**Background**

Machine builders run cylinders and valves from workshop air that carries water, oil mist and dirt, and whose pressure wanders. They need one unit, a compressed-air filter regulator with a gauge, that cleans the air and holds the outlet at a set pressure. It is a mid-priced catalogue product: cost matters, but so does a long service life. Volume is 100,000 a year.

**Goals**

- Set the outlet by hand anywhere from 0.05 to 0.85 MPa, with no more than 1.5 N·m. The setting must lock, and show at a glance when it is unlocked.
- Vent the outlet when it rises above the setting.
- Pass 2,000 L/min of free air from a 0.7 MPa supply at a 0.5 MPa setting, with the outlet falling by 0.1 MPa at most.
- Shift the outlet by 0.02 MPa at most when the supply changes by 0.3 MPa.
- Hold at least 20 cm³ of water clear of the filter, with the level visible from outside.
- Drain by hand under pressure, into a hose on a G1/8 fitting.
- Open for service without tools, but only by two separate movements.

**Constraints**

- Supply up to 1.0 MPa, proof pressure 1.5 MPa, −5 to 60 °C without freezing. If a pressurised part bursts, its pieces must be caught.
- G3/8 ports (ISO 228) in line, their faces 53 mm apart. Existing clamps join neighbouring modules; they grip grooves 16 mm above and below the port axis on faces 30 mm wide.
- Wall mounting on two M6 screws 38 mm apart, port axis 41 mm from the wall; or in a 42.5 mm panel hole, sheet up to 3.5 mm.
- Flow may run left to right or right to left, with the gauge facing the user.
- At most 240 mm high with everything extended, and 115 mm from wall to gauge front.
- At most 0.65 kg without gauge and bracket.

# The design

**What the pressures become as forces**

Two loads size most of the unit. The setting spring must balance 0.85 MPa on whatever senses the outlet, and the bowl's closure must hold 1.0 MPa, with 1.5 MPa at proof. The low end matters too: 0.05 MPa is a small force, so friction in the sensing part has to be small.

**One axis, two jobs**

A filter and a regulator side by side would take 106 mm of line and four ports. Stacked on one vertical axis they share a 53 mm body. Air enters the port, drops into a ring channel, spins down into the bowl, passes inward through the element and rises to the valve. The regulator's spring and knob stand above.

The body is aluminium A380, die cast, then machined at the ports, valve seat, seal bore and bayonet groove. Gauge ports in front and rear let the unit be turned for either flow direction. The bowl fits in any of four positions, so its latch can still face the user.

**Sensing the outlet**

A piston would be simple, but its sliding seal could swallow the low settings: at 0.05 MPa, 804 mm² gives only 40 N. I choose a diaphragm with a fold centred at 16 mm radius, hence the 804 mm². It is 0.8 mm of NBR on 0.3 mm of nylon cloth.

At 0.85 MPa it needs 804 × 0.85 = 684 N, plus up to 33 N for the return spring, so about 720 N. The main spring has 3.8 mm wire, 22 mm outside diameter and 4.5 active coils, about 78 N/mm. Full nut travel compresses it 10.8 mm, giving 840 N. With the valve shut it is then 27.7 mm long, and 26.7 mm when the diaphragm lifts to vent, against 24.7 mm solid. Backed right off, it is 1.1 mm free, so the valve can shut.

A cover plate separates the diaphragm from the main flow. A 2.2 mm tube in it feeds outlet pressure to the underside. A ring on the plate stops the opening stroke at 2.5 mm, so with the air off the spring bears on the body and not on the valve.

**A valve that ignores the supply**

The seat is 11 mm in bore. A plain poppet there has supply pressure on 95 mm², and a 0.3 MPa swing would shift the outlet by 95 × 0.3 / 804 = 0.035 MPa, which is too much. So the poppet's skirt slides in an 11.1 mm guide, sealed by an O-ring, with a small hole bringing outlet pressure beneath it. At worst about 30 mm² of seat lip stays unbalanced, which gives 0.011 MPa.

The poppet is turned aluminium with a bonded NBR face. A brass stem joins it to the diaphragm. The stem's ball end plugs a 1.5 mm hole in the acetal relief seat; when the outlet is too high, the diaphragm lifts off the ball and air leaves through the bonnet's vent.

**Setting and locking by one knob**

An M8 × 1.25 left-handed screw drives a nut that slides in a hexagonal bore, so clockwise raises the pressure. With friction of 0.1, the thread takes 720 × 3.6 × 0.172 = 446 N·mm and the nylon thrust washer 720 × 0.1 × 6.1 = 439 N·mm: 0.9 N·m together. At a friction of 0.15 it is 1.3 N·m.

Pushed in, ribs in the knob drop between 24 pointed teeth on the bonnet. Pulled out 4 mm, they clear and all 4.3 mm of an orange ring shows; pushed in, only a 0.6 mm edge of it does. The knob slides on the screw's square, which stays engaged by 7.7 mm.

**Cleaning the air and storing the water**

Twelve slanted vanes spin the air so that drops reach the bowl wall. The vane ring, the valve guide and the post that holds the element are one acetal moulding, screwed into the body. The element is a sintered bronze tube, 25 mm outside, 18 mm bore and 26.5 mm long. An O-ring seals its top; its lower end seats face to face on the baffle. Below the baffle the bowl holds about 27 cm³: 790 mm² × 38 mm, less the drain and corners.

**A clear bowl that carries no lugs**

Pressure on the 42 mm seal bore pushes down with 1,385 N at 1.0 MPa. A self-supporting clear bowl would need its own bayonet lugs, in a plastic that some oils can crack, and nothing would catch the pieces if it burst.

So the polycarbonate bowl seals and takes the hoop load, but has no lugs. It stands in a drawn DC01 steel guard whose four lugs take the load on ledges in the body. Each lug is 18 × 1.5 mm and carries 346 N: 346 × 2.25 / 6.75 = 115 MPa in bending. Four windows, 10.5 × 60 mm, end just above the guard's bottom corner and show the water once it is 4.5 mm deep; 52 mm long, they would hide the first 12.5 mm. The bowl's wall is 2.7 mm, with a hoop stress of 1 × 16.8 / 2.7 = 6.2 MPa.

To open it, the user slides a sprung latch down 4.5 mm and turns the guard 45 degrees. Keys and barbs make the bowl turn and come away with it.

**Draining into a hose**

The knurled brass stem unscrews by up to three turns and draws an O-ring out of its seat. Pressure on the 6.2 mm seat is only 30 N, so fingers manage it. Tightening a hose fitting turns the stem clockwise, against a solid shoulder.

**Processes at 100,000 a year**

Tooling pays at this volume. Bonnet, knob, panel nut, cover plate, deflector, baffle, bowl and latch are injection moulded, with draft and cored walls. The bracket is stamped from 2.3 mm steel; the guard is blanked and drawn, which needs a large bottom radius. Screw and nut are cold headed. Stem, poppet and drain parts are turned from bar.

The gauge, O-rings, screws, thrust washer, lock nut, circlip, brass insert and port plug are bought. All seven O-rings are squeezed by 16 to 20%.

**Order of assembly**

From below, the body takes the poppet with its stem, the return spring, the deflector, the element and the baffle with its screw. From above it takes the cover plate and the diaphragm, already staked between relief seat and spring plate. The bonnet is loaded mouth up with screw, nut and spring, then closed with four M4 screws. Bracket, panel nut, ring and knob follow. The drain goes into the bowl, the latch onto the guard and the bowl into the guard; this group is twisted onto the body. Gauge, plug, label and port caps come last.

**Check against the brief**

- Setting range: top end met by calculation. The spring reaches about 1.0 MPa, so nothing stops the user at 0.85 MPa. The low end depends on seal friction and is to be tested.
- Torque: met by calculation, 0.9 to 1.3 N·m, but only with grease on thread and washer, which has still to be specified; dry, at a friction of 0.2, it would be 1.6 N·m. Lock and unlocked signal: met, by the 24 teeth and 4.3 mm of orange.
- Venting: met in function; its flow is to be tested.
- Flow: missed by calculation, and to be tested. A 0.1 MPa fall frees 80 N, which opens the valve about 1 mm; after the rubber's 0.2 mm set that leaves some 26 mm². At 92 L/min per mm² and a discharge coefficient of 0.7 that passes 26 × 92 × 0.7 = 1,670 L/min, before losses in the element. The main spring must be softer, and so longer; its rate has to be worked out with those losses, within the 25 mm of height still free.
- Supply effect: 0.011 MPa calculated; seal friction is to be tested.
- Water: volume met, about 27 cm³. Visible level: met but for the first 4.5 mm of depth, which end about 0.5 mm above the top of the drain's inlet. The burst test must cover windows of this length.
- Drain: met, but the hose turns with the stem by up to three turns, so it needs a swivel fitting. The port's rim is too narrow for a washer, so a fitting must seal on its thread.
- Opening: met, no tools and two movements. Safety under pressure: missed. The latch does not sense pressure, so the line must be vented first, or the bowl is shot off. Each lug must get a tooth that drops into the notch in its ledge, so that the guard turns only once pushed up, against 1,385 N at 1.0 MPa; the headroom has to be worked out, and the release tested at low pressure. Changing the element takes a screwdriver.
- Proof pressure and burst: to be tested. The guard's lugs reach 173 MPa at 1.5 MPa and rely on cold-worked steel, whose yield strength after drawing has to be measured.
- Temperature: to be tested. Solvents and synthetic oils must be kept off the polycarbonate. The air carries oil mist, so the bowl must be tested with common compressor oils, and the catalogue must name those it withstands.
- Ports, clamp grooves, wall and panel mounting: met. The G3/8 faces are 53 mm apart, the grooves 16 mm above and below the axis on 30 mm faces, and the M6 slots 38 mm apart, with the wall 41 mm from the axis. The M42 neck passes the 42.5 mm hole; its 10 mm length takes 3.5 mm of sheet and the 5.7 mm nut.
- Either flow direction: met, by turning the bracket and swapping gauge and plug; the label then faces the wall.
- Height: met, 208 mm closed and 215 mm with knob and drain extended. Wall to gauge front: met, 101.5 mm.
- Mass: met, 560 g nominal.
- Service life: not shown. Diaphragm, valve seal, springs and the guard's lugs need endurance tests.
- Cost: not costed.

I have still to put the lugs' teeth and the softer spring into the model below. Both hold up its release.

design.py (build123d, millimetres) builds the pieces and their assembly, and ends with product, the parts list, where each made piece names the folder of its shop programs. Its other words: bodies: what moves as one, the first standing still; joins: how the copies of a body hold; joints: a tree, each at 0 in the pose drawn; after: joints that move first; holds_by: the pair that keeps a setting, or hand, or load; flexible: thin and springy; stops: copies that meet at the end of a range; couples: gears, screws, belts and cables; followers: pushed along until they touch; springs: their two ends; order: each copy with the way it comes from, and how far; show: about six seconds of the product at work; stands: false if it is held, hung or bolted down; mounted: what a wall, door or bench holds; bends: pressed aside as the other moves; limbs: a latch, tab or flap that bends as part of its piece; yearly: how many are made in a year; spec: the ratings, loads, sizes and flows of such a product; lead: screwed in along its way; aside: pushed off its place meanwhile. Part 1 of 2:

FILE: design.py
"""Compressed-air filter regulator, size 3000, with gauge and bracket.

Pieces are drawn upright: z along the main axis, x towards the outlet, the gauge at -y.
Names that end in _Z are heights above the port axis.
"""
from math import cos, radians, sin, sqrt, tan

from build123d import *


# Threads: major diameter, pitch
G38, G18, G18_DRILL = (16.66, 1.337), (9.73, 0.907), 8.8  # ISO 228 G3/8 and G1/8
NECK_THREAD = (42, 1.5)  # M42 x 1.5, for a 42.5 panel hole
GUIDE_THREAD, SCREW_THREAD, DRAIN_THREAD, TIP_THREAD = (20, 1), (8, 1.25), (6, 1), (4, 0.7)

# Body, outside
HALF, TOP_Z, BOTTOM_Z = 26.5, 22, -27
FRONT_X, CORNER_X, PAD_Y = 20.3, 24.3, 15
WAIST_H, WAIST_FRONT_X, WAIST_ROOT_X = 20, 13.3, 17.3
CLAMP_GROOVE_Z, CLAMP_GROOVE_DEPTH = 16, 2
SCREW_PITCH = (35, 44)
MARK_X, MARK_Z = 1.1, -24
PORT_FIELD, PORT_FIELD_Z = (11, 4.5, 0.2), -21.5
LABEL, LABEL_Z = (35, 9.5, 0.2, 1.2), -16
PORT_DEPTH, PORT_DRILL, PORT_DRILL_DEPTH, PORT_MOUTH = 14, 15.25, 16.1, (17, 2)  # 12 of full thread, and the tap's lead
MOUTH_R, GAP_R, GAP_W, NOTCH_R, NOTCH_D = 23.3, 25.3, 19, 24.2, 4

# Body, inside
STOCK, PRESS = 0.3, 0.03  # machining stock; the valve stem's interference
RECESS_R, RECESS_Z, CHAMBER_R, COVER_Z, FLOOR_Z = 23, 18.8, 20.4, 11.5, -5.5
INLET_BOSS, OUTLET_BOSS, GAUGE_BOSS = (7.9, 23, COVER_Z), (12.1, 23, COVER_Z), (17.8, 14, 7)  # in the outlet chamber: from the axis, width, top
PILLAR_R, PILLAR_D = 8.8, 3.6
THROAT_R, LIP_R, SEAT_Z, LIP_ROOT_Z = 5.5, 6.3, -9.5, -8.5
BOSS_R, BOSS_Z, GUIDE_THREAD_L, CHANNEL_R, CHANNEL_Z = 12, -18, 7, 19, -10.5
GUIDE_SEAL = (21.6, 1.3)  # the counterbore for its O-ring
RISER_X, RISER, RISER_TOP_Z = -14.2, (4.2, 18), 3
BORE_R, SHOULDER_Z, LEAD_IN = 21, -13, 1.2
LEDGE_Z, GROOVE_W, GROOVE_R = -24, 2.5, 24.9

# Diaphragm and valve
DIAPHRAGM_T, PLY_T, RIM_T, SQUEEZE = 1.1, 0.3, 2, 0.2  # squeeze: a share of the thickness as fitted
FOLD_R, CLAMP_R, BEAD_R, DIAPHRAGM_R, BAND_T = 16, 18.8, 22, 22.7, 1.35  # the band inside the rim seals on the cover plate
RELIEF_FLANGE, RELIEF_STUD_D, RELIEF_HOLE_D, RELIEF_CONE_R, STAKE_HEAD = (14, 1.5), 6, 1.5, 1.9, (9, 1.2)
PLATE_T, RELIEF_LIFT, STROKE, POPPET_SPARE = 3.5, 1, 2.5, 0.6
STEM_D, STEM_PIN, SENSE_X, SENSE_L, SENSE_BORE = 4, (3, 4), 9.5, 7, 2.2
SEAL_T, SEAL_SET = 1.5, 0.2
POPPET_D, POPPET_HEAD_T, POPPET_BOSS_D, SKIRT_D, SKIRT_L = 14, 1.7, 7.9, 10.9, 11.5
POCKET, POPPET_GROOVE, BALANCE_R = (7, 9.5), (8.7, 2, 3.5), 2.75  # groove: root, width, from the skirt's end
CUP_R, FLANGE_T, VANE_R, VANES, SPIGOT_L = 5.55, 3.5, 16.6, 12, 5.8
GATE_FLAT = 0.3  # on the vanes' ring, so that the gate's stub clears the bowl
POST_AF, INSERT = 10, (5, 4, 6)  # for a socket spanner; M4 insert: outside, thread, length
ELEMENT, ELEMENT_GAP = (25, 18, 26.5), 1.6  # outside, bore, length; room for its O-ring
BAFFLE_R, BAFFLE_H, BAFFLE_HUB, BAFFLE_T = 15, 10, 8, 2

# Bonnet, from its joint face
BONNET_H, BONNET_POCKET, BONNET_POCKET_X = 11, 6, 12.3
NECK_H, COLLAR_R, RING_STEP = 21, 17.6, 27.7
RING = (35.6, 33.6, 4.3)  # outside, bore, height
TOWER_R, TOWER_H, CAP_R, CAP_H, ROOF_H, ROOF_T = 16.7, 49, 11.5, 56.5, 49.5, 3.5
HEX_AF, HEX_FROM, HEX_TO, LOCK_TEETH, VENT_H = 24.4, 30.5, 46, 24, 25.5
PANEL_NUT_R, PANEL_NUT_H, PANEL_NUT_AF, PANEL_NUT_TURN = 26, 5.7, 48, 40

# Knob, from its rim
KNOB_Z, KNOB_H, KNOB_R, KNOB_TOP_R, KNOB_TURN, KNOB_LIFT = 50.3, 39, 19.9, 19.1, 30, 4  # slim enough for the panel nut to pass
FLUTES, FLUTE_W, FLUTE_DEPTH, FLUTE_FROM = 8, 9, 0.6, 8
TONGUE_W, TONGUE_TO, TONGUE_SLOT = 6.2, 19.5, 1.1
HOOK_R, HOOK_H, KNOB_BORE_R, DETENT, TOOTH_POINT = 16, 10.5, 17, 0.35, 1
HOOK_RELEASE, DETENT_RAMP = tan(radians(30)), tan(radians(35))  # off square, off the axis

# Adjusting screw and nut
WASHER_T, SCREW_COLLAR, JOURNAL_L, SQUARE, SQUARE_L, TURNS = 1.6, (16, 2.5), 4.9, 5.6, 11.9, (-1, 8.5)  # backed right off, the spring is free
NUT_AF, NUT_T, NUT_HUB, NUT_RELIEF = 24, 3.5, (13.5, 7), (8.4, 2)
STOP_HEAD, SCREW_TAIL_D = (10, 1.5), 6.4

# Bracket
WALL_Y, BRACKET_T, BRACKET_BEND_R, BRACKET_HOLE, FOOT_H, FOOT_CHAMFER = 41, 2.3, 1.2, 42.5, 24.3, 3
SLOT, SLOT_X, SLOT_H = (9.5, 6.5), 19, 16  # for M6

# Guard and bowl
GUARD_Z, GUARD_R, GUARD_T, GUARD_CORNER, GUARD_FLARE, GUARD_HOLE = -103, 22.5, 1.5, 9.5, 0.8, 18.8
LUG_R, LUG_W = 24.7, 18
WINDOW, WINDOW_Z = (10.5, 60, 2.5), -63  # width, length, corner
BOWL_R, BOWL_WALL, BOWL_FLOOR, BOWL_KNUCKLE, BOWL_BOSS = 19.5, 2.7, 3.8, (4, 5.5), (18.2, 3.6)  # knuckle: outside, inside
BOWL_SEAL, BOWL_LIP = (38.8, 2.7), (41.4, 1.2)  # the O-ring's groove
KEY_W, KEY_Z, KEY_H = 2.5, -25, 2.5  # in notches of the guard's rim
BOWL_BARB, BOWL_BARB_Y, BOWL_TURN = (0.5, 1.6), 1.8, 45  # catch, width; in two of the windows

# Latch, from its upper edge
LATCH_W, LATCH_L, LATCH_PAD, LATCH_PAD_L, LATCH_TRAVEL = 15.6, 20.2, 2, 5.2, 4.5
SIDE_SLOT_X, SIDE_SLOT, PEG_SLOT_W = 6.75, (2.5, 25.5), 2.5
NOSE, SPRING_SLOT_W, TANG, PEG = (1, 4), 5, (1.8, 5.5), (2.2, 3.2)
ARM_TIP, ARM_ROOT, ARM_T, ARM_BACK, ARM_GAP = -4, -12, 1.2, 18.6, (21, 22)
BARB, BARB_Y = (1, 2), 19.35  # proud, long

# Drain
DRAIN_D, DRAIN_END = 10, 2
CIRCLIP = (9.6, 13.4, 1)  # DIN 471 10 x 1
KNURL_D, KNURL_L, KNURLS, KNURL_STEP = 12, 10.5, 32, 1.2
HOSE_DEPTH, HOSE_DRILL_DEPTH = 8.5, 9.9  # G1/8 port; its rim is too narrow for a washer, so a fitting seals on the thread

# Inside the drain, from the housing's lower end with the drain shut
DRAIN_AF, DRAIN_L, DRAIN_LIFT, DRAIN_PLAY = 14, 21.5, 3, 0.1
DRAIN_SINK, DRAIN_SOCKET, DRAIN_GLAND = 0.8, 2.4, (12.4, 2.1)  # in the bowl's floor
DRAIN_BORE, DRAIN_SEAT, DRAIN_INLET = 8, (6.2, 9.7, 14), (2, 12.5)  # seat: bore, from, to; inlet: bore, height
STEM_GROOVE, SEAT_GROOVE = (5.6, 3.9, 5.9), (4.6, 9.7, 11.2)  # root, from, to
STEM_LAND_H, DRAIN_NECK, DRAIN_CROSS, DRAIN_WAY = 6.7, (4.6, 11.7, 16.5), (2, 8), (2.5, 9)
TIP_L, TIP_RELIEF = 6, (3, 1.1)

# Gauge, from the body's face
GAUGE_R, GAUGE_BACK, GAUGE_SEAM, GAUGE_FRONT, GAUGE_OPEN_R, DIAL_H = 21.2, 11.5, 25, 34, 18, 27
SWEEP, DIVISIONS, SCALE_R, DIAL_SCREW = 250, 50, 13, (3.6, -11.8)

# Springs: wire, outside, active coils, free length
MAIN_SPRING, RETURN_SPRING, LATCH_SPRING = (3.8, 22, 4.5, 38.5), (0.9, 6.6, 6, 16.5), (0.4, 3.4, 11, 14.5)
LATCH_SPRING_L = 11

# What follows from these
DRAFT = tan(radians(1))
PLATE_Z = RECESS_Z + RIM_T
WEB_Z = PLATE_Z - DIAPHRAGM_T
RELIEF_Z = WEB_Z - RELIEF_FLANGE[1]
COLLAR_Z = TOP_Z + ROOF_H - WASHER_T - SCREW_COLLAR[1]
NUT_RANGE = [turns * SCREW_THREAD[1] for turns in TURNS]
NUT_Z, NUT_TRAVEL = COLLAR_Z + NUT_RANGE[0], NUT_RANGE[1] - NUT_RANGE[0]
MAIN_SPRING_L = NUT_Z - NUT_T - PLATE_Z - PLATE_T
SCREW_L = NUT_T + NUT_HUB[1] + NUT_TRAVEL
SCREW_TAIL_L = STOP_HEAD[1] * (STOP_HEAD[0] / SCREW_TAIL_D) ** 2
POPPET_Z = SEAT_Z + SEAL_SET - SEAL_T
POPPET_L = POPPET_HEAD_T + SKIRT_L
CUP_FLOOR_Z = POPPET_Z - POPPET_L - STROKE - POPPET_SPARE
RETURN_SPRING_L = POCKET[1] + STROKE + POPPET_SPARE
RELIEF_FLANGE_T = RELIEF_FLANGE[1] + SQUEEZE * DIAPHRAGM_T
STEM_L = RELIEF_Z + RELIEF_CONE_R - STEM_D / sqrt(2) - POPPET_Z - SEAL_T  # to the centre of its ball end
ELEMENT_Z = BOSS_Z - FLANGE_T - ELEMENT_GAP - ELEMENT[2]
POST_Z = ELEMENT_Z + BAFFLE_HUB
BRACKET_Z = TOP_Z + BONNET_H
GUARD_H = LEDGE_Z - GUARD_Z
LATCH_SPRING_R = GUARD_R - GUARD_T / 2
BOWL_Z = GUARD_Z + GUARD_T + 0.2  # its corner bears in the guard's knuckle, not on the flat floor
BOWL_H = SHOULDER_Z - 0.7 - BOWL_Z
BOWL_GROOVE_H = BOWL_H - BOWL_LIP[1] - BOWL_SEAL[1]
BOWL_BARB_H = WINDOW_Z + WINDOW[1] / 2 - 0.2 - BOWL_Z
DRAIN_Z = BOWL_Z - BOWL_BOSS[1] - 0.15 - DRAIN_END
DRAIN_SHANK_L = BOWL_Z + BOWL_FLOOR - DRAIN_SINK - DRAIN_Z
DRAIN_STEM_L = DRAIN_L + DRAIN_LIFT
DRAIN_MOUTH = -KNURL_STEP - KNURL_L
DRAIN_OPEN = 360 * DRAIN_LIFT / DRAIN_THREAD[1]
UP, DOWN = (Align.CENTER, Align.CENTER, Align.MIN), (Align.CENTER, Align.CENTER, Align.MAX)
CUT = Mode.SUBTRACT


def sketch(points, plane=Plane.XZ):
    """A closed outline; a third number rounds that corner."""
    with BuildSketch(plane) as outline:
        Polygon(*[p[:2] for p in points], align=None)
        for x, y, radius in [p for p in points if len(p) == 3]:
            fillet(outline.vertices().sort_by_distance((x, y, 0))[0], radius)
    return outline.sketch


def flange_outline(z):
    """The plan that body and bonnet share."""
    side = [(FRONT_X, -HALF, 2), (CORNER_X, -PAD_Y), (HALF, -PAD_Y, 0.6), (HALF, PAD_Y, 0.6), (CORNER_X, PAD_Y), (FRONT_X, HALF, 2)]
    return sketch(side + [(-x, -y, *r) for x, y, *r in side], Plane.XY.offset(z))


PORT_FACES = [Plane.YZ.offset(HALF), Plane.ZY.offset(HALF)]
GAUGE_FACES = [Plane.XZ.offset(HALF), Plane.ZX.offset(HALF)]


def core_pin(d, depth):
    with BuildPart() as pin:
        revolve(sketch([(0, 0), (d / 2, 0), (d / 2 - depth * tan(radians(2)), -depth, 0.7), (0, -depth)]), Axis.Z)
    return pin.part


def body_block():
    """The body's outside, as the die forms it."""
    with BuildPart() as waist:
        for x, y, grow in ((WAIST_ROOT_X, PAD_Y, -0.6), (WAIST_FRONT_X, HALF, 0.6)):
            with BuildSketch(Plane.XZ.offset(y)), Locations((x, 0)):
                RectangleRounded(HALF, WAIST_H + grow, 0.8, align=(Align.MIN, Align.CENTER))
        loft()
        fillet(waist.faces().sort_by(Axis.Y)[-1].edges(), 0.6)
        mirror(about=Plane.YZ)
        mirror(about=Plane.XZ)
    with BuildPart() as block:
        extrude(flange_outline(BOTTOM_Z), TOP_Z - BOTTOM_Z)
        add(waist.part, mode=CUT)
        for side in (1, -1):  # grooves for the clamps that join modules
            for z in (CLAMP_GROOVE_Z, -CLAMP_GROOVE_Z):
                groove = [(HALF, z - 1.7), (HALF - CLAMP_GROOVE_DEPTH, z - 1), (HALF - CLAMP_GROOVE_DEPTH, z + 1), (HALF, z + 1.7)]
                extrude(sketch([(side * x, h) for x, h in groove]), HALF, both=True, mode=CUT)
        with BuildSketch(GAUGE_FACES[0]), Locations((MARK_X, MARK_Z), (-MARK_X, MARK_Z)):  # marks for the latch
            Rectangle(1, 4.5)
        extrude(amount=0.25, taper=30)
        with Locations((HALF, 0, PORT_FIELD_Z), (-HALF, 0, PORT_FIELD_Z)):  # sunk fields for the ports' names
            Box(2 * PORT_FIELD[2], *PORT_FIELD[:2], mode=CUT)
        for faces, drill, depth in ((PORT_FACES, PORT_DRILL, 8.5), (GAUGE_FACES, G18_DRILL, 6)):
            with Locations(*faces):
                add(core_pin(drill - 2 * STOCK, depth), mode=CUT)
    return block.part


def port_boss(start, width, top):
    with BuildPart() as boss:
        extrude(sketch([(-width / 2, FLOOR_Z), (width / 2, FLOOR_Z), (width / 2 - 0.5, top, 0.4 * width), (0.5 - width / 2, top, 0.4 * width)], Plane.YZ), HALF)
        extrude(sketch([(start - 0.3, FLOOR_Z), (start + 0.3, top), (HALF, top), (HALF, FLOOR_Z)]), width, both=True, mode=Mode.INTERSECT)
    return boss.part


def upper_core():
    """Diaphragm recess and outlet chamber, as cast"""
    with BuildPart() as core:
        revolve(sketch([(0, FLOOR_Z), (CHAMBER_R - 0.7, FLOOR_Z, 1), (CHAMBER_R, RECESS_Z + STOCK), (RECESS_R - STOCK - 0.1, RECESS_Z + STOCK),
                        (RECESS_R - STOCK, TOP_Z), (0, TOP_Z)]), Axis.Z)
        for turn, boss in ((0, OUTLET_BOSS), (90, GAUGE_BOSS), (180, INLET_BOSS), (270, GAUGE_BOSS)):
            add(port_boss(*boss), rotation=(0, 0, turn), mode=CUT)
        with Locations((0, 0, FLOOR_Z)), PolarLocations(PILLAR_R, 2, -60, 240):  # pillars under the diaphragm's stop
            Cone(PILLAR_D / 2 + 0.6, PILLAR_D / 2, COVER_Z - FLOOR_Z, align=UP, mode=CUT)
        with Locations((0, 0, TOP_Z)), GridLocations(*SCREW_PITCH, 2, 2):
            add(core_pin(3, 8))
    return core.part


def lower_core():
    """Bayonet mouth, bowl bore, ring channel, valve boss and inlet riser, as cast."""
    roof, guide_r = LEDGE_Z + GROOVE_W - STOCK, (GUIDE_THREAD[0] - GUIDE_THREAD[1]) / 2
    with BuildPart() as core:
        with BuildSketch(Plane.XY.offset(BOTTOM_Z)):
            Circle(GAP_R)
        extrude(amount=roof - BOTTOM_Z, taper=2)
        with BuildSketch(Plane.XY.offset(BOTTOM_Z)):  # four ledges
            Circle(GAP_R + 1)
            Circle(MOUTH_R, mode=CUT)
            with PolarLocations(0, 2, 0, 180):
                Rectangle(4 * HALF, GAP_W, mode=CUT)
        extrude(amount=roof - BOTTOM_Z, taper=-2, mode=CUT)
        with Locations(Plane.YX.offset(-BOTTOM_Z)), PolarLocations(NOTCH_R, 4, 45):  # their notches core the corners
            add(core_pin(NOTCH_D, 15))
        revolve(sketch([(0, roof), (BORE_R - STOCK, roof), (BORE_R - STOCK - 0.45, SHOULDER_Z - STOCK, 0.5), (CHANNEL_R, SHOULDER_Z - STOCK),
                        (CHANNEL_R - 0.2, CHANNEL_Z, 1), (BOSS_R, CHANNEL_Z, 0.6), (BOSS_R - 0.3, BOSS_Z - STOCK), (guide_r - 0.2, BOSS_Z - STOCK),
                        (guide_r - 0.5, LIP_ROOT_Z, 0.8), (LIP_R + 0.5, LIP_ROOT_Z), (LIP_R - 0.15, SEAT_Z - STOCK), (THROAT_R - 0.2, SEAT_Z - STOCK),
                        (THROAT_R - 0.45, FLOOR_Z), (0, FLOOR_Z)]), Axis.Z)
        with BuildSketch(Plane.XY.offset(CHANNEL_Z - 1)), Locations((RISER_X, 0)):
            RectangleRounded(*RISER, 1.8)
        extrude(amount=RISER_TOP_Z - CHANNEL_Z + 1, taper=2.5)
        fillet(core.faces().sort_by(Axis.Z)[-1].edges(), 0.8)
        with Locations(Plane.YX.offset(1 - SHOULDER_Z)), PolarLocations(0, 4), PolarLocations(CHANNEL_R - 1, 2, 28, 68):  # coring
            add(core_pin(4.2, 6.6))
    return core.part


def make_body():
    roof, guide_r = LEDGE_Z + GROOVE_W, GUIDE_THREAD[0] / 2
    with BuildPart() as body:
        add(body_block())
        add([upper_core(), lower_core()], mode=CUT)
        with Locations((0, 0, RECESS_Z)):
            Cylinder(RECESS_R, TOP_Z - RECESS_Z, align=UP, mode=CUT)
        revolve(sketch([(0, LEDGE_Z), (GROOVE_R, LEDGE_Z), (GROOVE_R, roof), (BORE_R + LEAD_IN * tan(radians(30)), roof), (BORE_R, roof + LEAD_IN),
                        (BORE_R, SHOULDER_Z), (BOSS_R + 1, SHOULDER_Z), (BOSS_R + 1, BOSS_Z), (guide_r, BOSS_Z), (guide_r, BOSS_Z + GUIDE_THREAD_L),
                        (guide_r - GUIDE_THREAD[1] / 2, BOSS_Z + GUIDE_THREAD_L), (guide_r - GUIDE_THREAD[1] / 2, SEAT_Z), (THROAT_R, SEAT_Z),
                        (THROAT_R, FLOOR_Z), (0, FLOOR_Z)]), Axis.Z, mode=CUT)
        with Locations((0, 0, BOSS_Z)):
            Cylinder(GUIDE_SEAL[0] / 2, GUIDE_SEAL[1], align=UP, mode=CUT)
        with Locations(*PORT_FACES):  # G3/8 inlet and outlet
            for d, depth in (PORT_MOUTH, (G38[0], PORT_DEPTH), (PORT_DRILL, PORT_DRILL_DEPTH)):
                Cylinder(d / 2, depth, align=DOWN, mode=CUT)
        with Locations(*GAUGE_FACES):  # G1/8 gauge ports
            Cylinder(G18[0] / 2, 11, align=DOWN, mode=CUT)
        with Locations((0, 0, TOP_Z)), GridLocations(*SCREW_PITCH, 2, 2):  # M4
            Cylinder(2, TOP_Z - WAIST_H / 2 + 1, align=DOWN, mode=CUT)
    return body.part


def make_label():
    with BuildPart() as label:
        with BuildSketch():
            RectangleRounded(*LABEL[:2], LABEL[3])
        extrude(amount=LABEL[2])
    return label.part


def make_port_cap():
    """Its thin ribs are squeezed into the port's plain mouth; its cup clears the thread's crests."""
    grip_r, grip_l = PORT_MOUTH[0] / 2 + 0.15, PORT_MOUTH[1] - 0.2
    with BuildPart() as rib:
        extrude(sketch([(7, 0), (grip_r, 0), (grip_r, 0.7 - grip_l), (grip_r - 0.5, -grip_l), (7, -grip_l)]), 0.45, both=True)
    with BuildPart() as cap:
        revolve(sketch([(9.7, 0), (9.7, 0.9, 0.4), (6.6, 0.9, 0.3), (6.5, -3), (6.1, -3.4), (6, -6.8, 0.5), (0, -6.8), (0, -8), (7.2, -8, 1), (7.45, 0)]), Axis.Z)
        with PolarLocations(0, 12):
            add(rib.part)
    return cap.part


def lock_tooth(length, width, height, draft):
    """Pointed, so that the knob finds a gap at any setting"""
    with BuildPart() as tooth:
        with BuildSketch():
            Rectangle(length, width)
        extrude(amount=height - TOOTH_POINT, taper=draft)
        extrude(tooth.faces().sort_by(Axis.Z)[-1], TOOTH_POINT, taper=27)
    return tooth.part


def make_bonnet():
    neck_r, spigot, hook = NECK_THREAD[0] / 2, PLATE_Z - TOP_Z, KNOB_Z + HOOK_H - TOP_Z
    ring_top, groove_r, rib_foot = RING_STEP + RING[2] + 0.25, HOOK_R - 0.15, PLATE_Z + PLATE_T + RELIEF_LIFT - TOP_Z
    bead_r, ramp, pulled = HOOK_R + DETENT, (HOOK_R + DETENT - groove_r) / DETENT_RAMP, hook + KNOB_LIFT
    with BuildPart() as room:  # spring chamber
        revolve(sketch([(0, spigot), (CLAMP_R + 0.3, spigot), (CLAMP_R, spigot + 0.5), (neck_r - 3, BONNET_H), (neck_r - 3.2, NECK_H - 2),
                        (14.7, NECK_H + 1.5), (14.5, HEX_FROM), (0, HEX_FROM)]), Axis.Z)
        with BuildSketch(Plane.XY.offset(rib_foot)), PolarLocations(HEX_AF / 2 + 0.5, 6):  # ribs that stop the spring plate
            Rectangle(8, 1.8, align=(Align.MIN, Align.CENTER))
        extrude(amount=HEX_FROM - rib_foot, taper=-0.55, mode=CUT)
        with BuildSketch(Plane.XY.offset(HEX_TO)):
            RegularPolygon(HEX_AF / 2, 6, major_radius=False, rotation=30)
        extrude(amount=HEX_FROM - HEX_TO, taper=-0.55)
        with Locations((0, 0, HEX_TO)):
            Cone(SCREW_COLLAR[0] / 2 + 0.5, SCREW_COLLAR[0] / 2 + 0.3, ROOF_H - HEX_TO, align=UP)
            Cylinder(SCREW_THREAD[0] / 2 + 0.15, CAP_H - HEX_TO, align=UP)
    with BuildPart() as bonnet:
        extrude(flange_outline(0), BONNET_H, taper=0.6)
        with BuildSketch(Plane.XY.offset(BONNET_POCKET)):  # pockets for the screw heads
            with GridLocations(2 * BONNET_POCKET_X + 20, 2 * PAD_Y + 22, 2, 2):
                RectangleRounded(20, 20, 5)
        extrude(amount=BONNET_H - BONNET_POCKET, taper=-1, mode=CUT)
        with BuildSketch():  # coring
            RectangleRounded(2 * HALF - 3.6, 2 * PAD_Y - 4, 1.5)
            RectangleRounded(2 * BONNET_POCKET_X - 4, 2 * HALF - 3.6, 1.5)
            Circle(RECESS_R - 0.1, mode=CUT)
        extrude(amount=BONNET_H - 3, taper=1, mode=CUT)
        revolve(sketch([(RECESS_R - 0.1, 0), (HALF - 1.9, 0), (HALF - 2.05, BONNET_POCKET - 2.5), (RECESS_R + 0.1, BONNET_POCKET - 2.5)]), Axis.Z, mode=CUT)
        revolve(sketch([(0, spigot), (RECESS_R - 0.4, spigot), (RECESS_R - 0.1, spigot + 0.3), (RECESS_R - 0.1, 0), (neck_r, 0), (neck_r, NECK_H - 0.8), (neck_r - 0.8, NECK_H),
                        (COLLAR_R, NECK_H + 2.5), (COLLAR_R, RING_STEP), (TOWER_R, RING_STEP),
                        (TOWER_R, ring_top), (RING[1] / 2 + 0.35, ring_top), (TOWER_R, ring_top + 0.85),  # barb for the indicator ring
                        (TOWER_R, hook - 2.2), (groove_r, hook - 1.1), (groove_r, hook - 0.15), (bead_r, hook - 0.15 + ramp),  # locked, then the detent bead
                        (bead_r, pulled - 0.5 - ramp), (groove_r, pulled - 0.5), (groove_r, pulled + (groove_r - HOOK_R) * HOOK_RELEASE),
                        (TOWER_R, pulled + (TOWER_R - HOOK_R) * HOOK_RELEASE), (TOWER_R - 0.2, TOWER_H - 2), (TOWER_R - 1.2, TOWER_H),
                        (CAP_R, TOWER_H), (CAP_R - 0.1, CAP_H), (CAP_R - 2.4, CAP_H), (CAP_R - 2.5, ROOF_H + ROOF_T, 0.8), (0, ROOF_H + ROOF_T)]), Axis.Z)
        with Locations((0, 0, TOWER_H)), PolarLocations(CAP_R + 0.2, LOCK_TEETH, 180 / LOCK_TEETH):
            add(lock_tooth(3.4, 1.4, CAP_H - TOWER_H, 1))
        add(room.part, mode=CUT)
        with GridLocations(*SCREW_PITCH, 2, 2):
            Cylinder(2.25, BONNET_H, align=UP, mode=CUT)
        with Locations(Plane.ZX * Pos(VENT_H, 0)):  # vent
            Cylinder(1, HALF, align=UP, mode=CUT)
    return bonnet.part


def tongue_slot():
    with BuildSketch(Plane.YZ) as slot:
        with Locations((0, FLUTE_FROM + 0.1)):
            Rectangle(TONGUE_W + 2 * TONGUE_SLOT, TONGUE_TO - FLUTE_FROM, align=(Align.CENTER, Align.MIN))
        with Locations((0, FLUTE_FROM + 0.1 + TONGUE_SLOT)):
            Rectangle(TONGUE_W, KNOB_H, align=(Align.CENTER, Align.MIN), mode=CUT)
    return slot.sketch


def make_knob():
    roof, boss, rib_foot = KNOB_H - 2.2, TOP_Z + ROOF_H + ROOF_T - KNOB_Z, TOP_Z + CAP_H - KNOB_Z - KNOB_LIFT + 0.6
    bore_r, tip = KNOB_BORE_R, FLUTE_FROM + 0.1 + TONGUE_SLOT
    with BuildPart() as flute:
        revolve(sketch([(KNOB_R - FLUTE_DEPTH, FLUTE_FROM), (KNOB_R + 1, FLUTE_FROM), (KNOB_R + 1, KNOB_H), (KNOB_TOP_R - FLUTE_DEPTH, KNOB_H)]), Axis.Z)
        with BuildSketch(Plane.XY.offset(FLUTE_FROM)), Locations((KNOB_R, 0)):
            Rectangle(10, FLUTE_W)
        extrude(amount=KNOB_H - FLUTE_FROM, taper=-0.6, mode=Mode.INTERSECT)
    with BuildPart() as hooks:  # their sloping backs strip off the core
        revolve(sketch([(bore_r + 0.5, tip), (bore_r - 0.1, tip), (HOOK_R, HOOK_H - 0.6), (HOOK_R, HOOK_H),
                        (bore_r + 0.5, HOOK_H + (bore_r + 0.5 - HOOK_R) * HOOK_RELEASE)]), Axis.Z)
        Box(2 * KNOB_R, TONGUE_W, KNOB_H, align=UP, mode=Mode.INTERSECT)
    with BuildPart() as knob:
        revolve(sketch([(RING[0] / 2 + 0.4, 0), (KNOB_R + 0.1, 0, 0.8), (KNOB_R, FLUTE_FROM), (KNOB_TOP_R, KNOB_H, 1.2), (0, KNOB_H), (0, roof),
                        (bore_r - 0.3, roof, 0.8), (bore_r + 0.05, RING[2] + 0.7), (RING[0] / 2 + 0.3, RING[2])]), Axis.Z)
        with PolarLocations(0, FLUTES):
            add(flute.part, mode=CUT)
        extrude(tongue_slot(), HALF, both=True, mode=CUT)  # two snap tongues
        add(hooks.part)
        with Locations((0, 0, roof + 1)), PolarLocations(0, 2):  # ribs that drop between the lock teeth, but none behind a tongue
            with PolarLocations(CAP_R + 3.2, LOCK_TEETH // 2 - 1, 360 / LOCK_TEETH, 180 - 360 / LOCK_TEETH):
                add(lock_tooth(5.8, 1.45, roof + 1 - rib_foot, 0.6), rotation=(180, 0, 0))
        with Locations((0, 0, boss)):  # drive socket
            Cone(5.8, 6, roof - boss, align=UP)
        with BuildSketch(Plane.XY.offset(roof)):
            Rectangle(SQUARE + 0.15, SQUARE + 0.15)
        extrude(amount=boss - roof, taper=-0.5, mode=CUT)
    return knob.part


def tube(outside, bore, length):
    with BuildPart() as piece:
        Cylinder(outside / 2, length, align=UP)
        Cylinder(bore / 2, length, align=UP, mode=CUT)
    return piece.part


def make_indicator_ring():
    return tube(*RING)


def make_element():
    return tube(*ELEMENT)


def make_spring(spring, length):
    return tube(spring[1], spring[1] - 2 * spring[0], length)


def make_panel_nut():
    with BuildPart() as nut:
        revolve(sketch([(NECK_THREAD[0] / 2, 0), (PANEL_NUT_R, 0), (PANEL_NUT_R - 0.15, PANEL_NUT_H, 0.5), (NECK_THREAD[0] / 2, PANEL_NUT_H)]), Axis.Z)
        with PolarLocations(PANEL_NUT_AF / 2 + 60, 4, 45):  # finger scallops
            Cone(60, 60.15, PANEL_NUT_H, align=UP, mode=CUT)
        with BuildSketch(), PolarLocations(0, 4):  # coring
            SlotArc(Edge.make_circle((PANEL_NUT_R + NECK_THREAD[0] / 2) / 2, start_angle=-24, end_angle=24), 1.6)
        extrude(amount=PANEL_NUT_H - 2.2, taper=2, mode=CUT)
    return nut.part


def make_bracket():
    with BuildPart() as bracket:
        extrude(sketch([(-HALF, 0), (WALL_Y, 0, BRACKET_BEND_R + BRACKET_T), (WALL_Y, FOOT_H), (WALL_Y - BRACKET_T, FOOT_H),
                        (WALL_Y - BRACKET_T, BRACKET_T, BRACKET_BEND_R), (-HALF, BRACKET_T)], Plane.YZ), HALF, both=True)
        chamfer(bracket.edges().filter_by(Axis.Y).group_by(Axis.Z)[-1], FOOT_CHAMFER)
        with BuildSketch():
            Circle(HALF)
            Rectangle(2 * HALF, WALL_Y, align=(Align.CENTER, Align.MIN))
            Circle(BRACKET_HOLE / 2, mode=CUT)
        extrude(amount=FOOT_H, mode=Mode.INTERSECT)
        with BuildSketch(Plane.XZ.offset(-WALL_Y)), Locations((SLOT_X, SLOT_H), (-SLOT_X, SLOT_H)):
            SlotOverall(*SLOT)
        extrude(amount=BRACKET_T, mode=CUT)
    return bracket.part


def make_adjusting_screw(riveted=True):
    """Left-handed, so that a clockwise turn drives the nut down; its tail is riveted over to stop the nut"""
    r, (collar_d, collar_t), (tail_d, tail_l) = SCREW_THREAD[0] / 2, SCREW_COLLAR, STOP_HEAD if riveted else (SCREW_TAIL_D, SCREW_TAIL_L)
    with BuildPart() as screw:
        revolve(sketch([(0, -SCREW_L - tail_l), (tail_d / 2, -SCREW_L - tail_l), (tail_d / 2, -SCREW_L), (r, -SCREW_L), (r, 0), (collar_d / 2, 0, 0.4),
                        (collar_d / 2, collar_t, 0.4), (r, collar_t), (r, collar_t + JOURNAL_L), (0, collar_t + JOURNAL_L)]), Axis.Z)
        with Locations((0, 0, collar_t + JOURNAL_L)):
            Box(SQUARE, SQUARE, SQUARE_L, align=UP)
    return screw.part


def make_adjusting_nut():
    """Slides in the bonnet's hexagon; its counterbore clears the thread's run-out under the collar"""
    with BuildPart() as nut:
        with BuildSketch():
            RegularPolygon(NUT_AF / 2, 6, major_radius=False)
        extrude(amount=-NUT_T)
        Cylinder(NUT_HUB[0] / 2, NUT_T + NUT_HUB[1], align=DOWN)
        CounterBoreHole(SCREW_THREAD[0] / 2, NUT_RELIEF[0] / 2, NUT_RELIEF[1])
    return nut.part


def web(h):
    """The diaphragm's line from its hole over the fold, h above its underside"""
    foot = 2 + h * tan(radians(22.5))
    return [(RELIEF_STUD_D / 2, h), (FOLD_R - foot, h, 1.5 - h), (FOLD_R, 2 + h * sqrt(2), 1 + h), (FOLD_R + foot, h, 1.5 - h)]


def make_diaphragm():
    """Its band seals on the cover plate's rim; its bead is locked behind that rim and seals on the body, with room to bulge"""
    r, top = DIAPHRAGM_R, DIAPHRAGM_T - PLY_T
    band, bead = (DIAPHRAGM_T - (1 + SQUEEZE) * t for t in (BAND_T, RIM_T))
    with BuildPart() as diaphragm:
        revolve(sketch([*web(0), (CLAMP_R, 0), (CLAMP_R + 0.3, band), (CHAMBER_R - 0.1, band), (CHAMBER_R + 0.3, bead), (BEAD_R - 0.3, bead), (BEAD_R, 0),
                        (r, 0), (r, top), *web(top)[::-1]]), Axis.Z)
    return diaphragm.part


def make_diaphragm_ply():
    """Nylon cloth, vulcanised onto the dry side; it bears the pressure"""
    r, under = DIAPHRAGM_R, DIAPHRAGM_T - PLY_T
    with BuildPart() as ply:
        revolve(sketch([*web(under), (r, under), (r, DIAPHRAGM_T), *web(DIAPHRAGM_T)[::-1]]), Axis.Z)
    return ply.part


def make_spring_plate():
    """Carries the main spring on the diaphragm"""
    hole_r, spigot_r = RELIEF_STUD_D / 2 + 0.06, MAIN_SPRING[1] / 2 - MAIN_SPRING[0] - 0.2
    with BuildPart() as plate:
        revolve(sketch([(hole_r, 0), (12.2, 0, 1), (14, 1.3), (14, PLATE_T), (spigot_r, PLATE_T, 0.3), (spigot_r - 0.2, PLATE_T + 3),
                        (spigot_r - 1.5, PLATE_T + 3), (spigot_r - 1.7, PLATE_T), (hole_r, PLATE_T)]), Axis.Z)
    return plate.part


def make_relief_seat(staked=True):
    """The stem's ball end plugs its cone; its stud is staked over the spring plate"""
    hole_r, stud_r, (head_d, head_t) = RELIEF_HOLE_D / 2, RELIEF_STUD_D / 2, STAKE_HEAD
    grip = RELIEF_FLANGE[1] + DIAPHRAGM_T + PLATE_T
    with BuildPart() as seat:
        revolve(sketch([(RELIEF_CONE_R, 0), (RELIEF_FLANGE[0] / 2, 0), (RELIEF_FLANGE[0] / 2, RELIEF_FLANGE_T, 0.5), (stud_r, RELIEF_FLANGE_T), (stud_r, grip),
                        (hole_r, grip), (hole_r, RELIEF_CONE_R - hole_r)]), Axis.Z)
        with Locations((0, 0, grip)):
            add(tube(head_d, RELIEF_HOLE_D, head_t) if staked else
                tube(RELIEF_STUD_D, RELIEF_HOLE_D, head_t * (head_d**2 - RELIEF_HOLE_D**2) / (RELIEF_STUD_D**2 - RELIEF_HOLE_D**2)))
    return seat.part


def make_cover_plate():
    """Clamped under the diaphragm, it shuts off the room that its tube feeds, and guides the stem.
    With the air off, its ring takes the main spring's load off the valve"""
    r, rim, guide_r = CHAMBER_R - 0.45, PLATE_Z - BAND_T - COVER_Z, STEM_D / 2 + 0.075
    stop_r, stop_h = RELIEF_FLANGE[0] / 2, RELIEF_Z - STROKE - COVER_Z
    with BuildPart() as cover:
        revolve(sketch([(guide_r, -4), (guide_r + 1.6, -4), (guide_r + 1.8, 0), (r, 0, 0.6), (r + 0.2, rim), (CLAMP_R, rim, 0.3), (r - 1.6, 2, 0.8),
                        (stop_r + 0.1, 2, 0.6), (stop_r, stop_h), (stop_r - 1.8, stop_h), (stop_r - 1.9, 2, 0.6), (guide_r, 2)]), Axis.Z)
        extrude(sketch([(r - 0.2, 0), (HALF, 0), (HALF, rim), (r, rim)]), r, both=True, mode=CUT)  # a flat for the gate's stub
        with Locations((SENSE_X, 0)):
            Cone(SENSE_BORE / 2 + 1.1, SENSE_BORE / 2 + 1.3, SENSE_L, align=DOWN)
            Cone(SENSE_BORE / 2, SENSE_BORE / 2 + 0.25, 2 * SENSE_L, mode=CUT)
        with Locations((-INLET_BOSS[0] - 4, 0)), GridLocations(0, INLET_BOSS[1] - 3.8, 1, 2):  # keys astride the inlet's boss
            Box(2, 1.5, 2.5, align=DOWN)
    return cover.part


def make_valve_stem():
    """Pressed into the poppet, with a ball end under the diaphragm"""
    r, pin_r, pin_l = STEM_D / 2, (STEM_PIN[0] + PRESS) / 2, STEM_PIN[1]
    with BuildPart() as stem:
        revolve(sketch([(0, -pin_l), (pin_r - 0.3, -pin_l), (pin_r, 0.5 - pin_l), (pin_r, 0), (r, 0), (r, STEM_L), (0, STEM_L)]), Axis.Z)
        with Locations((0, 0, STEM_L)):
            Sphere(r, arc_size1=0, align=UP)
    return stem.part


def make_poppet():
    """Balanced: a small hole brings outlet pressure under its skirt"""
    r, (root, width, rise), end = SKIRT_D / 2, POPPET_GROOVE, -POPPET_L
    with BuildPart() as poppet:
        revolve(sketch([(STEM_PIN[0] / 2, SEAL_T), (POPPET_BOSS_D / 2, SEAL_T), (POPPET_BOSS_D / 2, 0), (POPPET_D / 2, 0), (POPPET_D / 2, -POPPET_HEAD_T), (r, -POPPET_HEAD_T),
                        (r, end + rise + width / 2), (root / 2, end + rise + width / 2), (root / 2, end + rise - width / 2), (r, end + rise - width / 2),
                        (r, end + 0.8), (r - 0.4, end), (POCKET[0] / 2, end), (POCKET[0] / 2, end + POCKET[1]), (STEM_PIN[0] / 2, end + POCKET[1])]), Axis.Z)
        with Locations((BALANCE_R, 0, SEAL_T)):
            Cylinder(0.5, POPPET_L - POCKET[1] + SEAL_T, align=DOWN, mode=CUT)
    return poppet.part


def make_valve_seal():
    """Vulcanised onto the poppet"""
    return tube(POPPET_D, POPPET_BOSS_D, SEAL_T)


def vane_prisms(points):
    """A section round the deflector's rim, repeated at each vane."""
    with BuildPart() as prism:
        extrude(sketch(points, Plane.YZ.offset(ELEMENT[0] / 2 - 1.2)), 4.5)
    return [place * prism.part for place in PolarLocations(0, VANES)]


VANE = [(-2.8, -0.5), (-1.1, -0.5), (2.8, -FLANGE_T), (1.1, -FLANGE_T)]


def make_deflector():
    """Swirl vanes, valve guide and a hexagonal post to tighten it by, which takes the baffle screw"""
    r, bore_r, floor, end = GUIDE_THREAD[0] / 2, 8.3, CUP_FLOOR_Z - BOSS_Z, POST_Z - BOSS_Z
    with BuildPart() as deflector:
        add(vane_prisms(VANE))
        with Locations((0, 0, -FLANGE_T)):
            add(tube(2 * VANE_R, 2 * VANE_R - 2.2, FLANGE_T - 0.5))
        split(bisect_by=Plane.YZ.offset(VANE_R - GATE_FLAT), keep=Keep.BOTTOM)
        revolve(sketch([(bore_r + 0.1, SPIGOT_L), (r - 0.5, SPIGOT_L), (r, SPIGOT_L - 0.5), (r, 0), (BOSS_R, 0),
                        (ELEMENT[0] / 2, -0.5), (ELEMENT[0] / 2, -FLANGE_T), (bore_r, -FLANGE_T)]), Axis.Z)
        revolve(sketch([(0, floor), (CUP_R, floor), (CUP_R + 0.07, -1.5), (CUP_R + 0.45, -0.6), (6.95, -0.6), (7, -FLANGE_T), (6.9, floor - 2, 1), (0, floor - 2)]), Axis.Z)
        with BuildSketch(Plane.XY.offset(end)):
            RegularPolygon(POST_AF / 2 - 0.15, 6, major_radius=False)
            Circle(INSERT[0] / 2, mode=CUT)
        extrude(amount=floor - 2 - end, taper=-0.5)
        with BuildSketch(Plane.XY.offset(-FLANGE_T)), PolarLocations(ELEMENT[1] / 2 - 0.1, 4, 45):  # spokes, which also centre the element
            Rectangle(2.5, 1.6, align=(Align.MAX, Align.CENTER))
        extrude(amount=2.9, both=True, taper=1)
    return deflector.part


def make_baffle():
    r, t, spigot_r = ELEMENT[0] / 2, BAFFLE_T, ELEMENT[1] / 2 - 0.15
    with BuildPart() as baffle:
        revolve(sketch([(2.25, BAFFLE_HUB), (6.4, BAFFLE_HUB, 1.5), (spigot_r - 0.1, 2), (spigot_r, 0), (r + 0.3, 0), (BAFFLE_R, 1.2 - BAFFLE_H), (BAFFLE_R, -BAFFLE_H), (BAFFLE_R - t, -BAFFLE_H),
                        (r + 0.8 - t, -t, 1), (spigot_r - t + 0.2, -t, 1), (spigot_r - t - 0.1, 1.5), (5, BAFFLE_HUB - t, 0.5), (2.25, BAFFLE_HUB - t)]), Axis.Z)
    return baffle.part


def make_bowl():
    """Drawn with its barbs along x."""
    top, groove, seal_r, lip_r = BOWL_H, BOWL_GROOVE_H, BOWL_SEAL[0] / 2, BOWL_LIP[0] / 2
    neck, spigot_r, hole_r, gland_r = BOTTOM_Z - BOWL_Z, BORE_R - 0.1, DRAIN_D / 2 + 0.08, DRAIN_GLAND[0] / 2
    foot_r, boss_r, boss_h, barb_r = BOWL_R - DRAFT * neck, BOWL_BOSS[0] / 2, BOWL_BOSS[1], GUARD_R - GUARD_T + BOWL_BARB[0]
    seat, mouth_r = BOWL_FLOOR - DRAIN_SINK, foot_r - BOWL_WALL + DRAFT * top
    with BuildPart() as barb:  # snaps under a window's upper edge
        extrude(sketch([(BOWL_R - 1, 0), (barb_r, 0), (barb_r - 0.05, -1.5), (BOWL_R - 1, -9)]), BOWL_BARB[1] / 2, both=True)
    with BuildPart() as bowl:
        revolve(sketch([(hole_r, -boss_h), (boss_r - 0.1, -boss_h, 0.8), (boss_r, 0, 0.5), (foot_r, 0, BOWL_KNUCKLE[0]), (BOWL_R, neck), (spigot_r, groove - 3.5),
                        (spigot_r, groove), (seal_r, groove), (seal_r, top - BOWL_LIP[1]), (lip_r, top - BOWL_LIP[1]), (lip_r, top, 0.6),
                        (mouth_r + 0.6, top), (mouth_r, top - 1.2), (foot_r - BOWL_WALL, BOWL_FLOOR, BOWL_KNUCKLE[1]),
                        (boss_r + 0.6, BOWL_FLOOR), (boss_r + 0.3, seat + DRAIN_SOCKET), (gland_r + 0.3, seat + DRAIN_SOCKET), (gland_r + 0.3, seat),
                        (gland_r, seat - 0.5), (gland_r, seat - DRAIN_GLAND[1], 0.3), (hole_r + 0.05, seat - DRAIN_GLAND[1])]), Axis.Z)
        with BuildSketch(Plane.XY.offset(seat)) as socket:  # keeps the drain from turning
            RegularPolygon(DRAIN_AF / 2 + 0.15, 6, major_radius=False, rotation=-BOWL_TURN)
            fillet(socket.vertices(), 0.6)
        extrude(amount=DRAIN_SOCKET, mode=CUT)
        with BuildSketch(Plane.XY.offset(KEY_Z - BOWL_Z)), PolarLocations(BOWL_R, 4, -BOWL_TURN):  # keys
            Rectangle(GUARD_R - 0.1 - BOWL_R, KEY_W, align=(Align.MIN, Align.CENTER))
        extrude(amount=KEY_H, taper=-1)
        with PolarLocations(0, 2), Locations((0, BOWL_BARB_Y, BOWL_BARB_H), (0, -BOWL_BARB_Y, BOWL_BARB_H)):
            add(barb.part)
    return bowl.part


def guard_shell(rim_r):
    """The drawn cup, with its flange out to rim_r."""
    t = GUARD_T
    return [(0, 0), (GUARD_R, 0, GUARD_CORNER), (GUARD_R, GUARD_H, GUARD_FLARE), (rim_r, GUARD_H), (rim_r, GUARD_H + t),
            (GUARD_R - t, GUARD_H + t, GUARD_FLARE + t), (GUARD_R - t, t, GUARD_CORNER - t), (0, t)]


LATCH_H = BOTTOM_Z - GUARD_Z
SPRING_TOP, SPRING_FOOT = LATCH_H - NOSE[0], LATCH_H - NOSE[1] - LATCH_SPRING_L
LATCH_SLOTS = [  # x, top, width, length, corner
    *[(x, LATCH_H - 2.8, *SIDE_SLOT, 1.2) for x in (SIDE_SLOT_X, -SIDE_SLOT_X)],
    (0, LATCH_H - LATCH_L + PEG[1] + 0.2, PEG_SLOT_W, PEG[1] + 0.2 + LATCH_TRAVEL, 1.2)]
SPRING_SLOT = [(SPRING_SLOT_W / 2, SPRING_TOP, 0.8), (SPRING_SLOT_W / 2, SPRING_FOOT, 0.4),  # half of it; a tang stands up inside the spring
               (TANG[0] / 2, SPRING_FOOT, 0.4), (TANG[0] / 2, SPRING_FOOT + TANG[1], 0.6)]
SPRING_SLOT += [(-x, z, r) for x, z, r in SPRING_SLOT[::-1]]


def make_guard():
    with BuildPart() as guard:
        revolve(sketch(guard_shell(LUG_R)), Axis.Z)
        with BuildSketch(Plane.XY.offset(GUARD_H - 2 * GUARD_FLARE)):  # trimmed to four bayonet lugs
            Circle(HALF)
            Circle(GUARD_R + 0.3, mode=CUT)
            with PolarLocations(0, 2, 45, 180):
                Rectangle(4 * HALF, LUG_W, mode=CUT)
        extrude(amount=5, mode=CUT)
        Cylinder(GUARD_HOLE / 2, GUARD_T, align=UP, mode=CUT)
        for plane in (Plane.XZ, Plane.YZ):
            with BuildSketch(plane), Locations((0, KEY_Z - 0.4 - GUARD_Z)):  # notches for the bowl's keys
                RectangleRounded(KEY_W + 0.4, 3 * KEY_H, 0.6, align=(Align.CENTER, Align.MIN))
            extrude(amount=HALF, both=True, mode=CUT)
        for turn in (45, -45):  # four windows
            with BuildSketch(Plane.XZ.rotated((0, 0, turn))), Locations((0, WINDOW_Z - GUARD_Z)):
                RectangleRounded(*WINDOW)
            extrude(amount=HALF, both=True, mode=CUT)
        with BuildSketch(Plane.XZ):
            for x, top, *slot in LATCH_SLOTS:
                with Locations((x, top)):
                    RectangleRounded(*slot, align=(Align.CENTER, Align.MAX))
        extrude(amount=HALF, mode=CUT)
        extrude(sketch(SPRING_SLOT), HALF, dir=(0, -1, 0), mode=CUT)
    return guard.part

def make_latch():
    """Drawn about the guard's axis. Its tongue stands in a gap of the body's mouth."""
    w, ceiling, (proud, barb_l) = LATCH_W / 2, HALF - 2.3, BARB
    with BuildPart() as latch:
        with BuildSketch(Plane.XZ.offset(20)):
            RectangleRounded(LATCH_W + 0.1, LATCH_L, 0.8, align=(Align.CENTER, Align.MAX))
        extrude(amount=HALF + LATCH_PAD - 20, taper=2)
        with BuildSketch(Plane.XZ.offset(HALF)):  # leaves the thumb pad, with its hollow edge
            Rectangle(2 * LATCH_W, 2 * (LATCH_L - LATCH_PAD_L - 1.5))
            with Locations((0, LATCH_PAD_L - LATCH_L + 9)):
                Circle(9)
        extrude(amount=LATCH_PAD, taper=-20, mode=CUT)
        with BuildSketch(Plane.XY.offset(-1.2)):  # tongue
            Circle(GROOVE_R - 0.1)
            Rectangle(GAP_W - 0.8, 2 * HALF, align=(Align.CENTER, Align.MAX), mode=Mode.INTERSECT)
        extrude(amount=LEDGE_Z - BOTTOM_Z + 0.7)
        Cylinder(GUARD_R + 0.2, 3 * LATCH_L, mode=CUT)
        with BuildSketch(Plane.XZ.offset(ceiling)), Locations((0, -1.6)):  # hollow back
            Rectangle(LATCH_W - 2.6, LATCH_L - 3.4, align=(Align.CENTER, Align.MAX))
        extrude(amount=-5, taper=-1, mode=CUT)
        with BuildSketch(Plane.XZ.offset(ceiling)), Locations((3.6, 3.1 - LATCH_L), (-3.6, 3.1 - LATCH_L)):
            Rectangle(4.4, 2.4)
        extrude(amount=LATCH_PAD, taper=3, mode=CUT)
        with BuildSketch(Plane.XZ.offset(ceiling)):  # spring nose and stop peg
            with Locations((0, -sum(NOSE) / 2)):
                RectangleRounded(SPRING_SLOT_W - 0.5, NOSE[1] - NOSE[0], 0.8)
            with Locations((0, PEG[1] / 2 - LATCH_L)):
                SlotOverall(PEG[1], PEG[0], rotation=90)
        extrude(amount=-4, taper=0.5)
        for side in (1, -1):  # barbed arms that snap through the guard's slots
            with Locations((side * (w - ARM_T / 2), -ARM_BACK, ARM_ROOT - 2.5)):
                Box(ARM_T, ARM_GAP[1] + 0.5 - ARM_BACK, ARM_TIP - ARM_ROOT + 2.5, align=(Align.CENTER, Align.MAX, Align.MIN))
            with Locations((side * w, -ARM_GAP[0], ARM_ROOT)):
                Box(4, ARM_GAP[1] - ARM_GAP[0], ARM_TIP - ARM_ROOT, align=(Align.CENTER, Align.MAX, Align.MIN), mode=CUT)
            barb = [(w - ARM_T, ARM_BACK), (w, BARB_Y), (w + proud, BARB_Y - 0.45), (w + proud, BARB_Y - 0.75), (w, ARM_BACK - 0.6)]  # lies along the guard's wall
            extrude(sketch([(side * x, -y) for x, y in barb], Plane.XY.offset(ARM_TIP - barb_l)), barb_l, dir=(0, 0, 1))
        with BuildSketch(Plane.XZ.offset(HALF)):  # arrows: down, then either way
            for x, z, turn, length in ((0, -12, -90, 8.5), (5, -4.5, 0, 3.6), (-5, -4.5, 180, 3.6)):
                with Locations(Pos(x, z) * Rot(0, 0, turn)):
                    Polygon((0, 0), (-2, 1.3), (-2, 0.5), (-length, 0.5), (-length, -0.5), (-2, -0.5), (-2, -1.3), align=None)
        extrude(amount=-0.25, mode=CUT)
        with Locations(Plane.XZ.offset(HALF + LATCH_PAD) * Pos(0, 2 - LATCH_L)):
            Cylinder(1.1, 0.25, align=DOWN, mode=CUT)
    return latch.part


DRAIN_BORES = [(DRAIN_BORE / 2 + 0.3, 0), (DRAIN_BORE / 2, 0.6), (DRAIN_BORE / 2, DRAIN_SEAT[1] - (DRAIN_BORE - DRAIN_SEAT[0]) / 2 / tan(radians(30))),
               (DRAIN_SEAT[0] / 2, DRAIN_SEAT[1]), (DRAIN_SEAT[0] / 2, DRAIN_SEAT[2])]  # each with a lead-in for its O-ring


def make_drain_housing():
    """Water enters by its cross hole, above the seat"""
    r, seat_to, clip = DRAIN_D / 2, DRAIN_SEAT[2], DRAIN_END - CIRCLIP[2] - 0.1
    with BuildPart() as housing:
        revolve(sketch([(0, 0), (r - 0.2, 0), (r, 0.2), (r, clip), (CIRCLIP[0] / 2, clip), (CIRCLIP[0] / 2, DRAIN_END), (r, DRAIN_END),
                        (r, DRAIN_SHANK_L), (0, DRAIN_SHANK_L)]), Axis.Z)
        with BuildSketch(Plane.XY.offset(DRAIN_SHANK_L)):
            RegularPolygon(DRAIN_AF / 2, 6, major_radius=False)
        extrude(amount=DRAIN_L - DRAIN_SHANK_L)
        revolve(sketch([(0, 0), *DRAIN_BORES, (DRAIN_THREAD[0] / 2, seat_to), (DRAIN_THREAD[0] / 2, DRAIN_L), (0, DRAIN_L)]), Axis.Z, mode=CUT)
        with Locations(Plane.XZ * Pos(0, DRAIN_INLET[1])):
            Cylinder(DRAIN_INLET[0] / 2, 2 * DRAIN_AF, mode=CUT)
    return housing.part


def make_drain_stem():
    """One piece with its knurled end. Unscrewed, it draws the upper O-ring out of the seat; the lower one keeps the water in its bore."""
    r, land_r, seat_r, tip_r, top = DRAIN_THREAD[0] / 2, (DRAIN_BORE - DRAIN_PLAY) / 2, (DRAIN_SEAT[0] - DRAIN_PLAY) / 2, TIP_THREAD[0] / 2, DRAIN_STEM_L + TIP_L
    with BuildPart() as stem:
        with Locations((0, 0, -KNURL_STEP)):
            Cylinder(KNURL_D / 2, KNURL_L, align=DOWN)
        chamfer(stem.edges().filter_by(GeomType.CIRCLE), 0.5)
        with BuildSketch(), PolarLocations(KNURL_D / 2 + 0.2, KNURLS):  # straight knurl
            Rectangle(0.7, 0.7, rotation=45)
        extrude(amount=DRAIN_MOUTH, mode=CUT)
        revolve(sketch([(0, -KNURL_STEP), (DRAIN_D / 2, -KNURL_STEP), (DRAIN_D / 2, 0), (land_r, 0), (land_r, STEM_LAND_H), (seat_r, STEM_LAND_H),
                        (seat_r, SEAT_GROOVE[2]), (r, SEAT_GROOVE[2]), (r, DRAIN_STEM_L - 0.3), (r - 0.3, DRAIN_STEM_L), (tip_r, DRAIN_STEM_L),
                        (tip_r, top - 0.4), (tip_r - 0.4, top), (0, top)]), Axis.Z)
        for root, start, end in (STEM_GROOVE, SEAT_GROOVE, DRAIN_NECK, (TIP_RELIEF[0], DRAIN_STEM_L, DRAIN_STEM_L + TIP_RELIEF[1])):
            with Locations((0, 0, start)):
                add(tube(KNURL_D, root, end - start), mode=CUT)
        with Locations((0, 0, DRAIN_MOUTH)):  # G1/8 hose port, and the water way
            for d, depth in ((G18[0], HOSE_DEPTH), (G18_DRILL, HOSE_DRILL_DEPTH), (DRAIN_WAY[0], DRAIN_WAY[1] - DRAIN_MOUTH)):
                Cylinder(d / 2, depth, align=UP, mode=CUT)
        with Locations(Plane.YZ * Pos(0, DRAIN_CROSS[1])):
            Cylinder(DRAIN_CROSS[0] / 2, KNURL_D, mode=CUT)
    return stem.part


# Bought parts
def make_o_ring(bore, cord):
    with BuildPart() as ring:
        Torus((bore + cord) / 2, cord / 2)
    return ring.part


def make_pan_screw(d, length, head_d, head_h):
    with BuildPart() as screw:
        revolve(sketch([(0, -length), (d / 2 - 0.45, -length), (d / 2, 0.45 - length), (d / 2, 0), (head_d / 2, 0), (head_d / 2, head_h, 0.55 * head_h), (0, head_h)]), Axis.Z)
        with Locations((0, 0, head_h)), PolarLocations(0, 2, 0, 180):
            Box(0.55 * head_d, 0.12 * head_d, 0.6 * head_h, align=DOWN, mode=CUT)
    return screw.part


def make_insert():
    with BuildPart() as insert:
        Cylinder(INSERT[0] / 2, INSERT[2], align=DOWN)
        Hole(INSERT[1] / 2)
    return insert.part
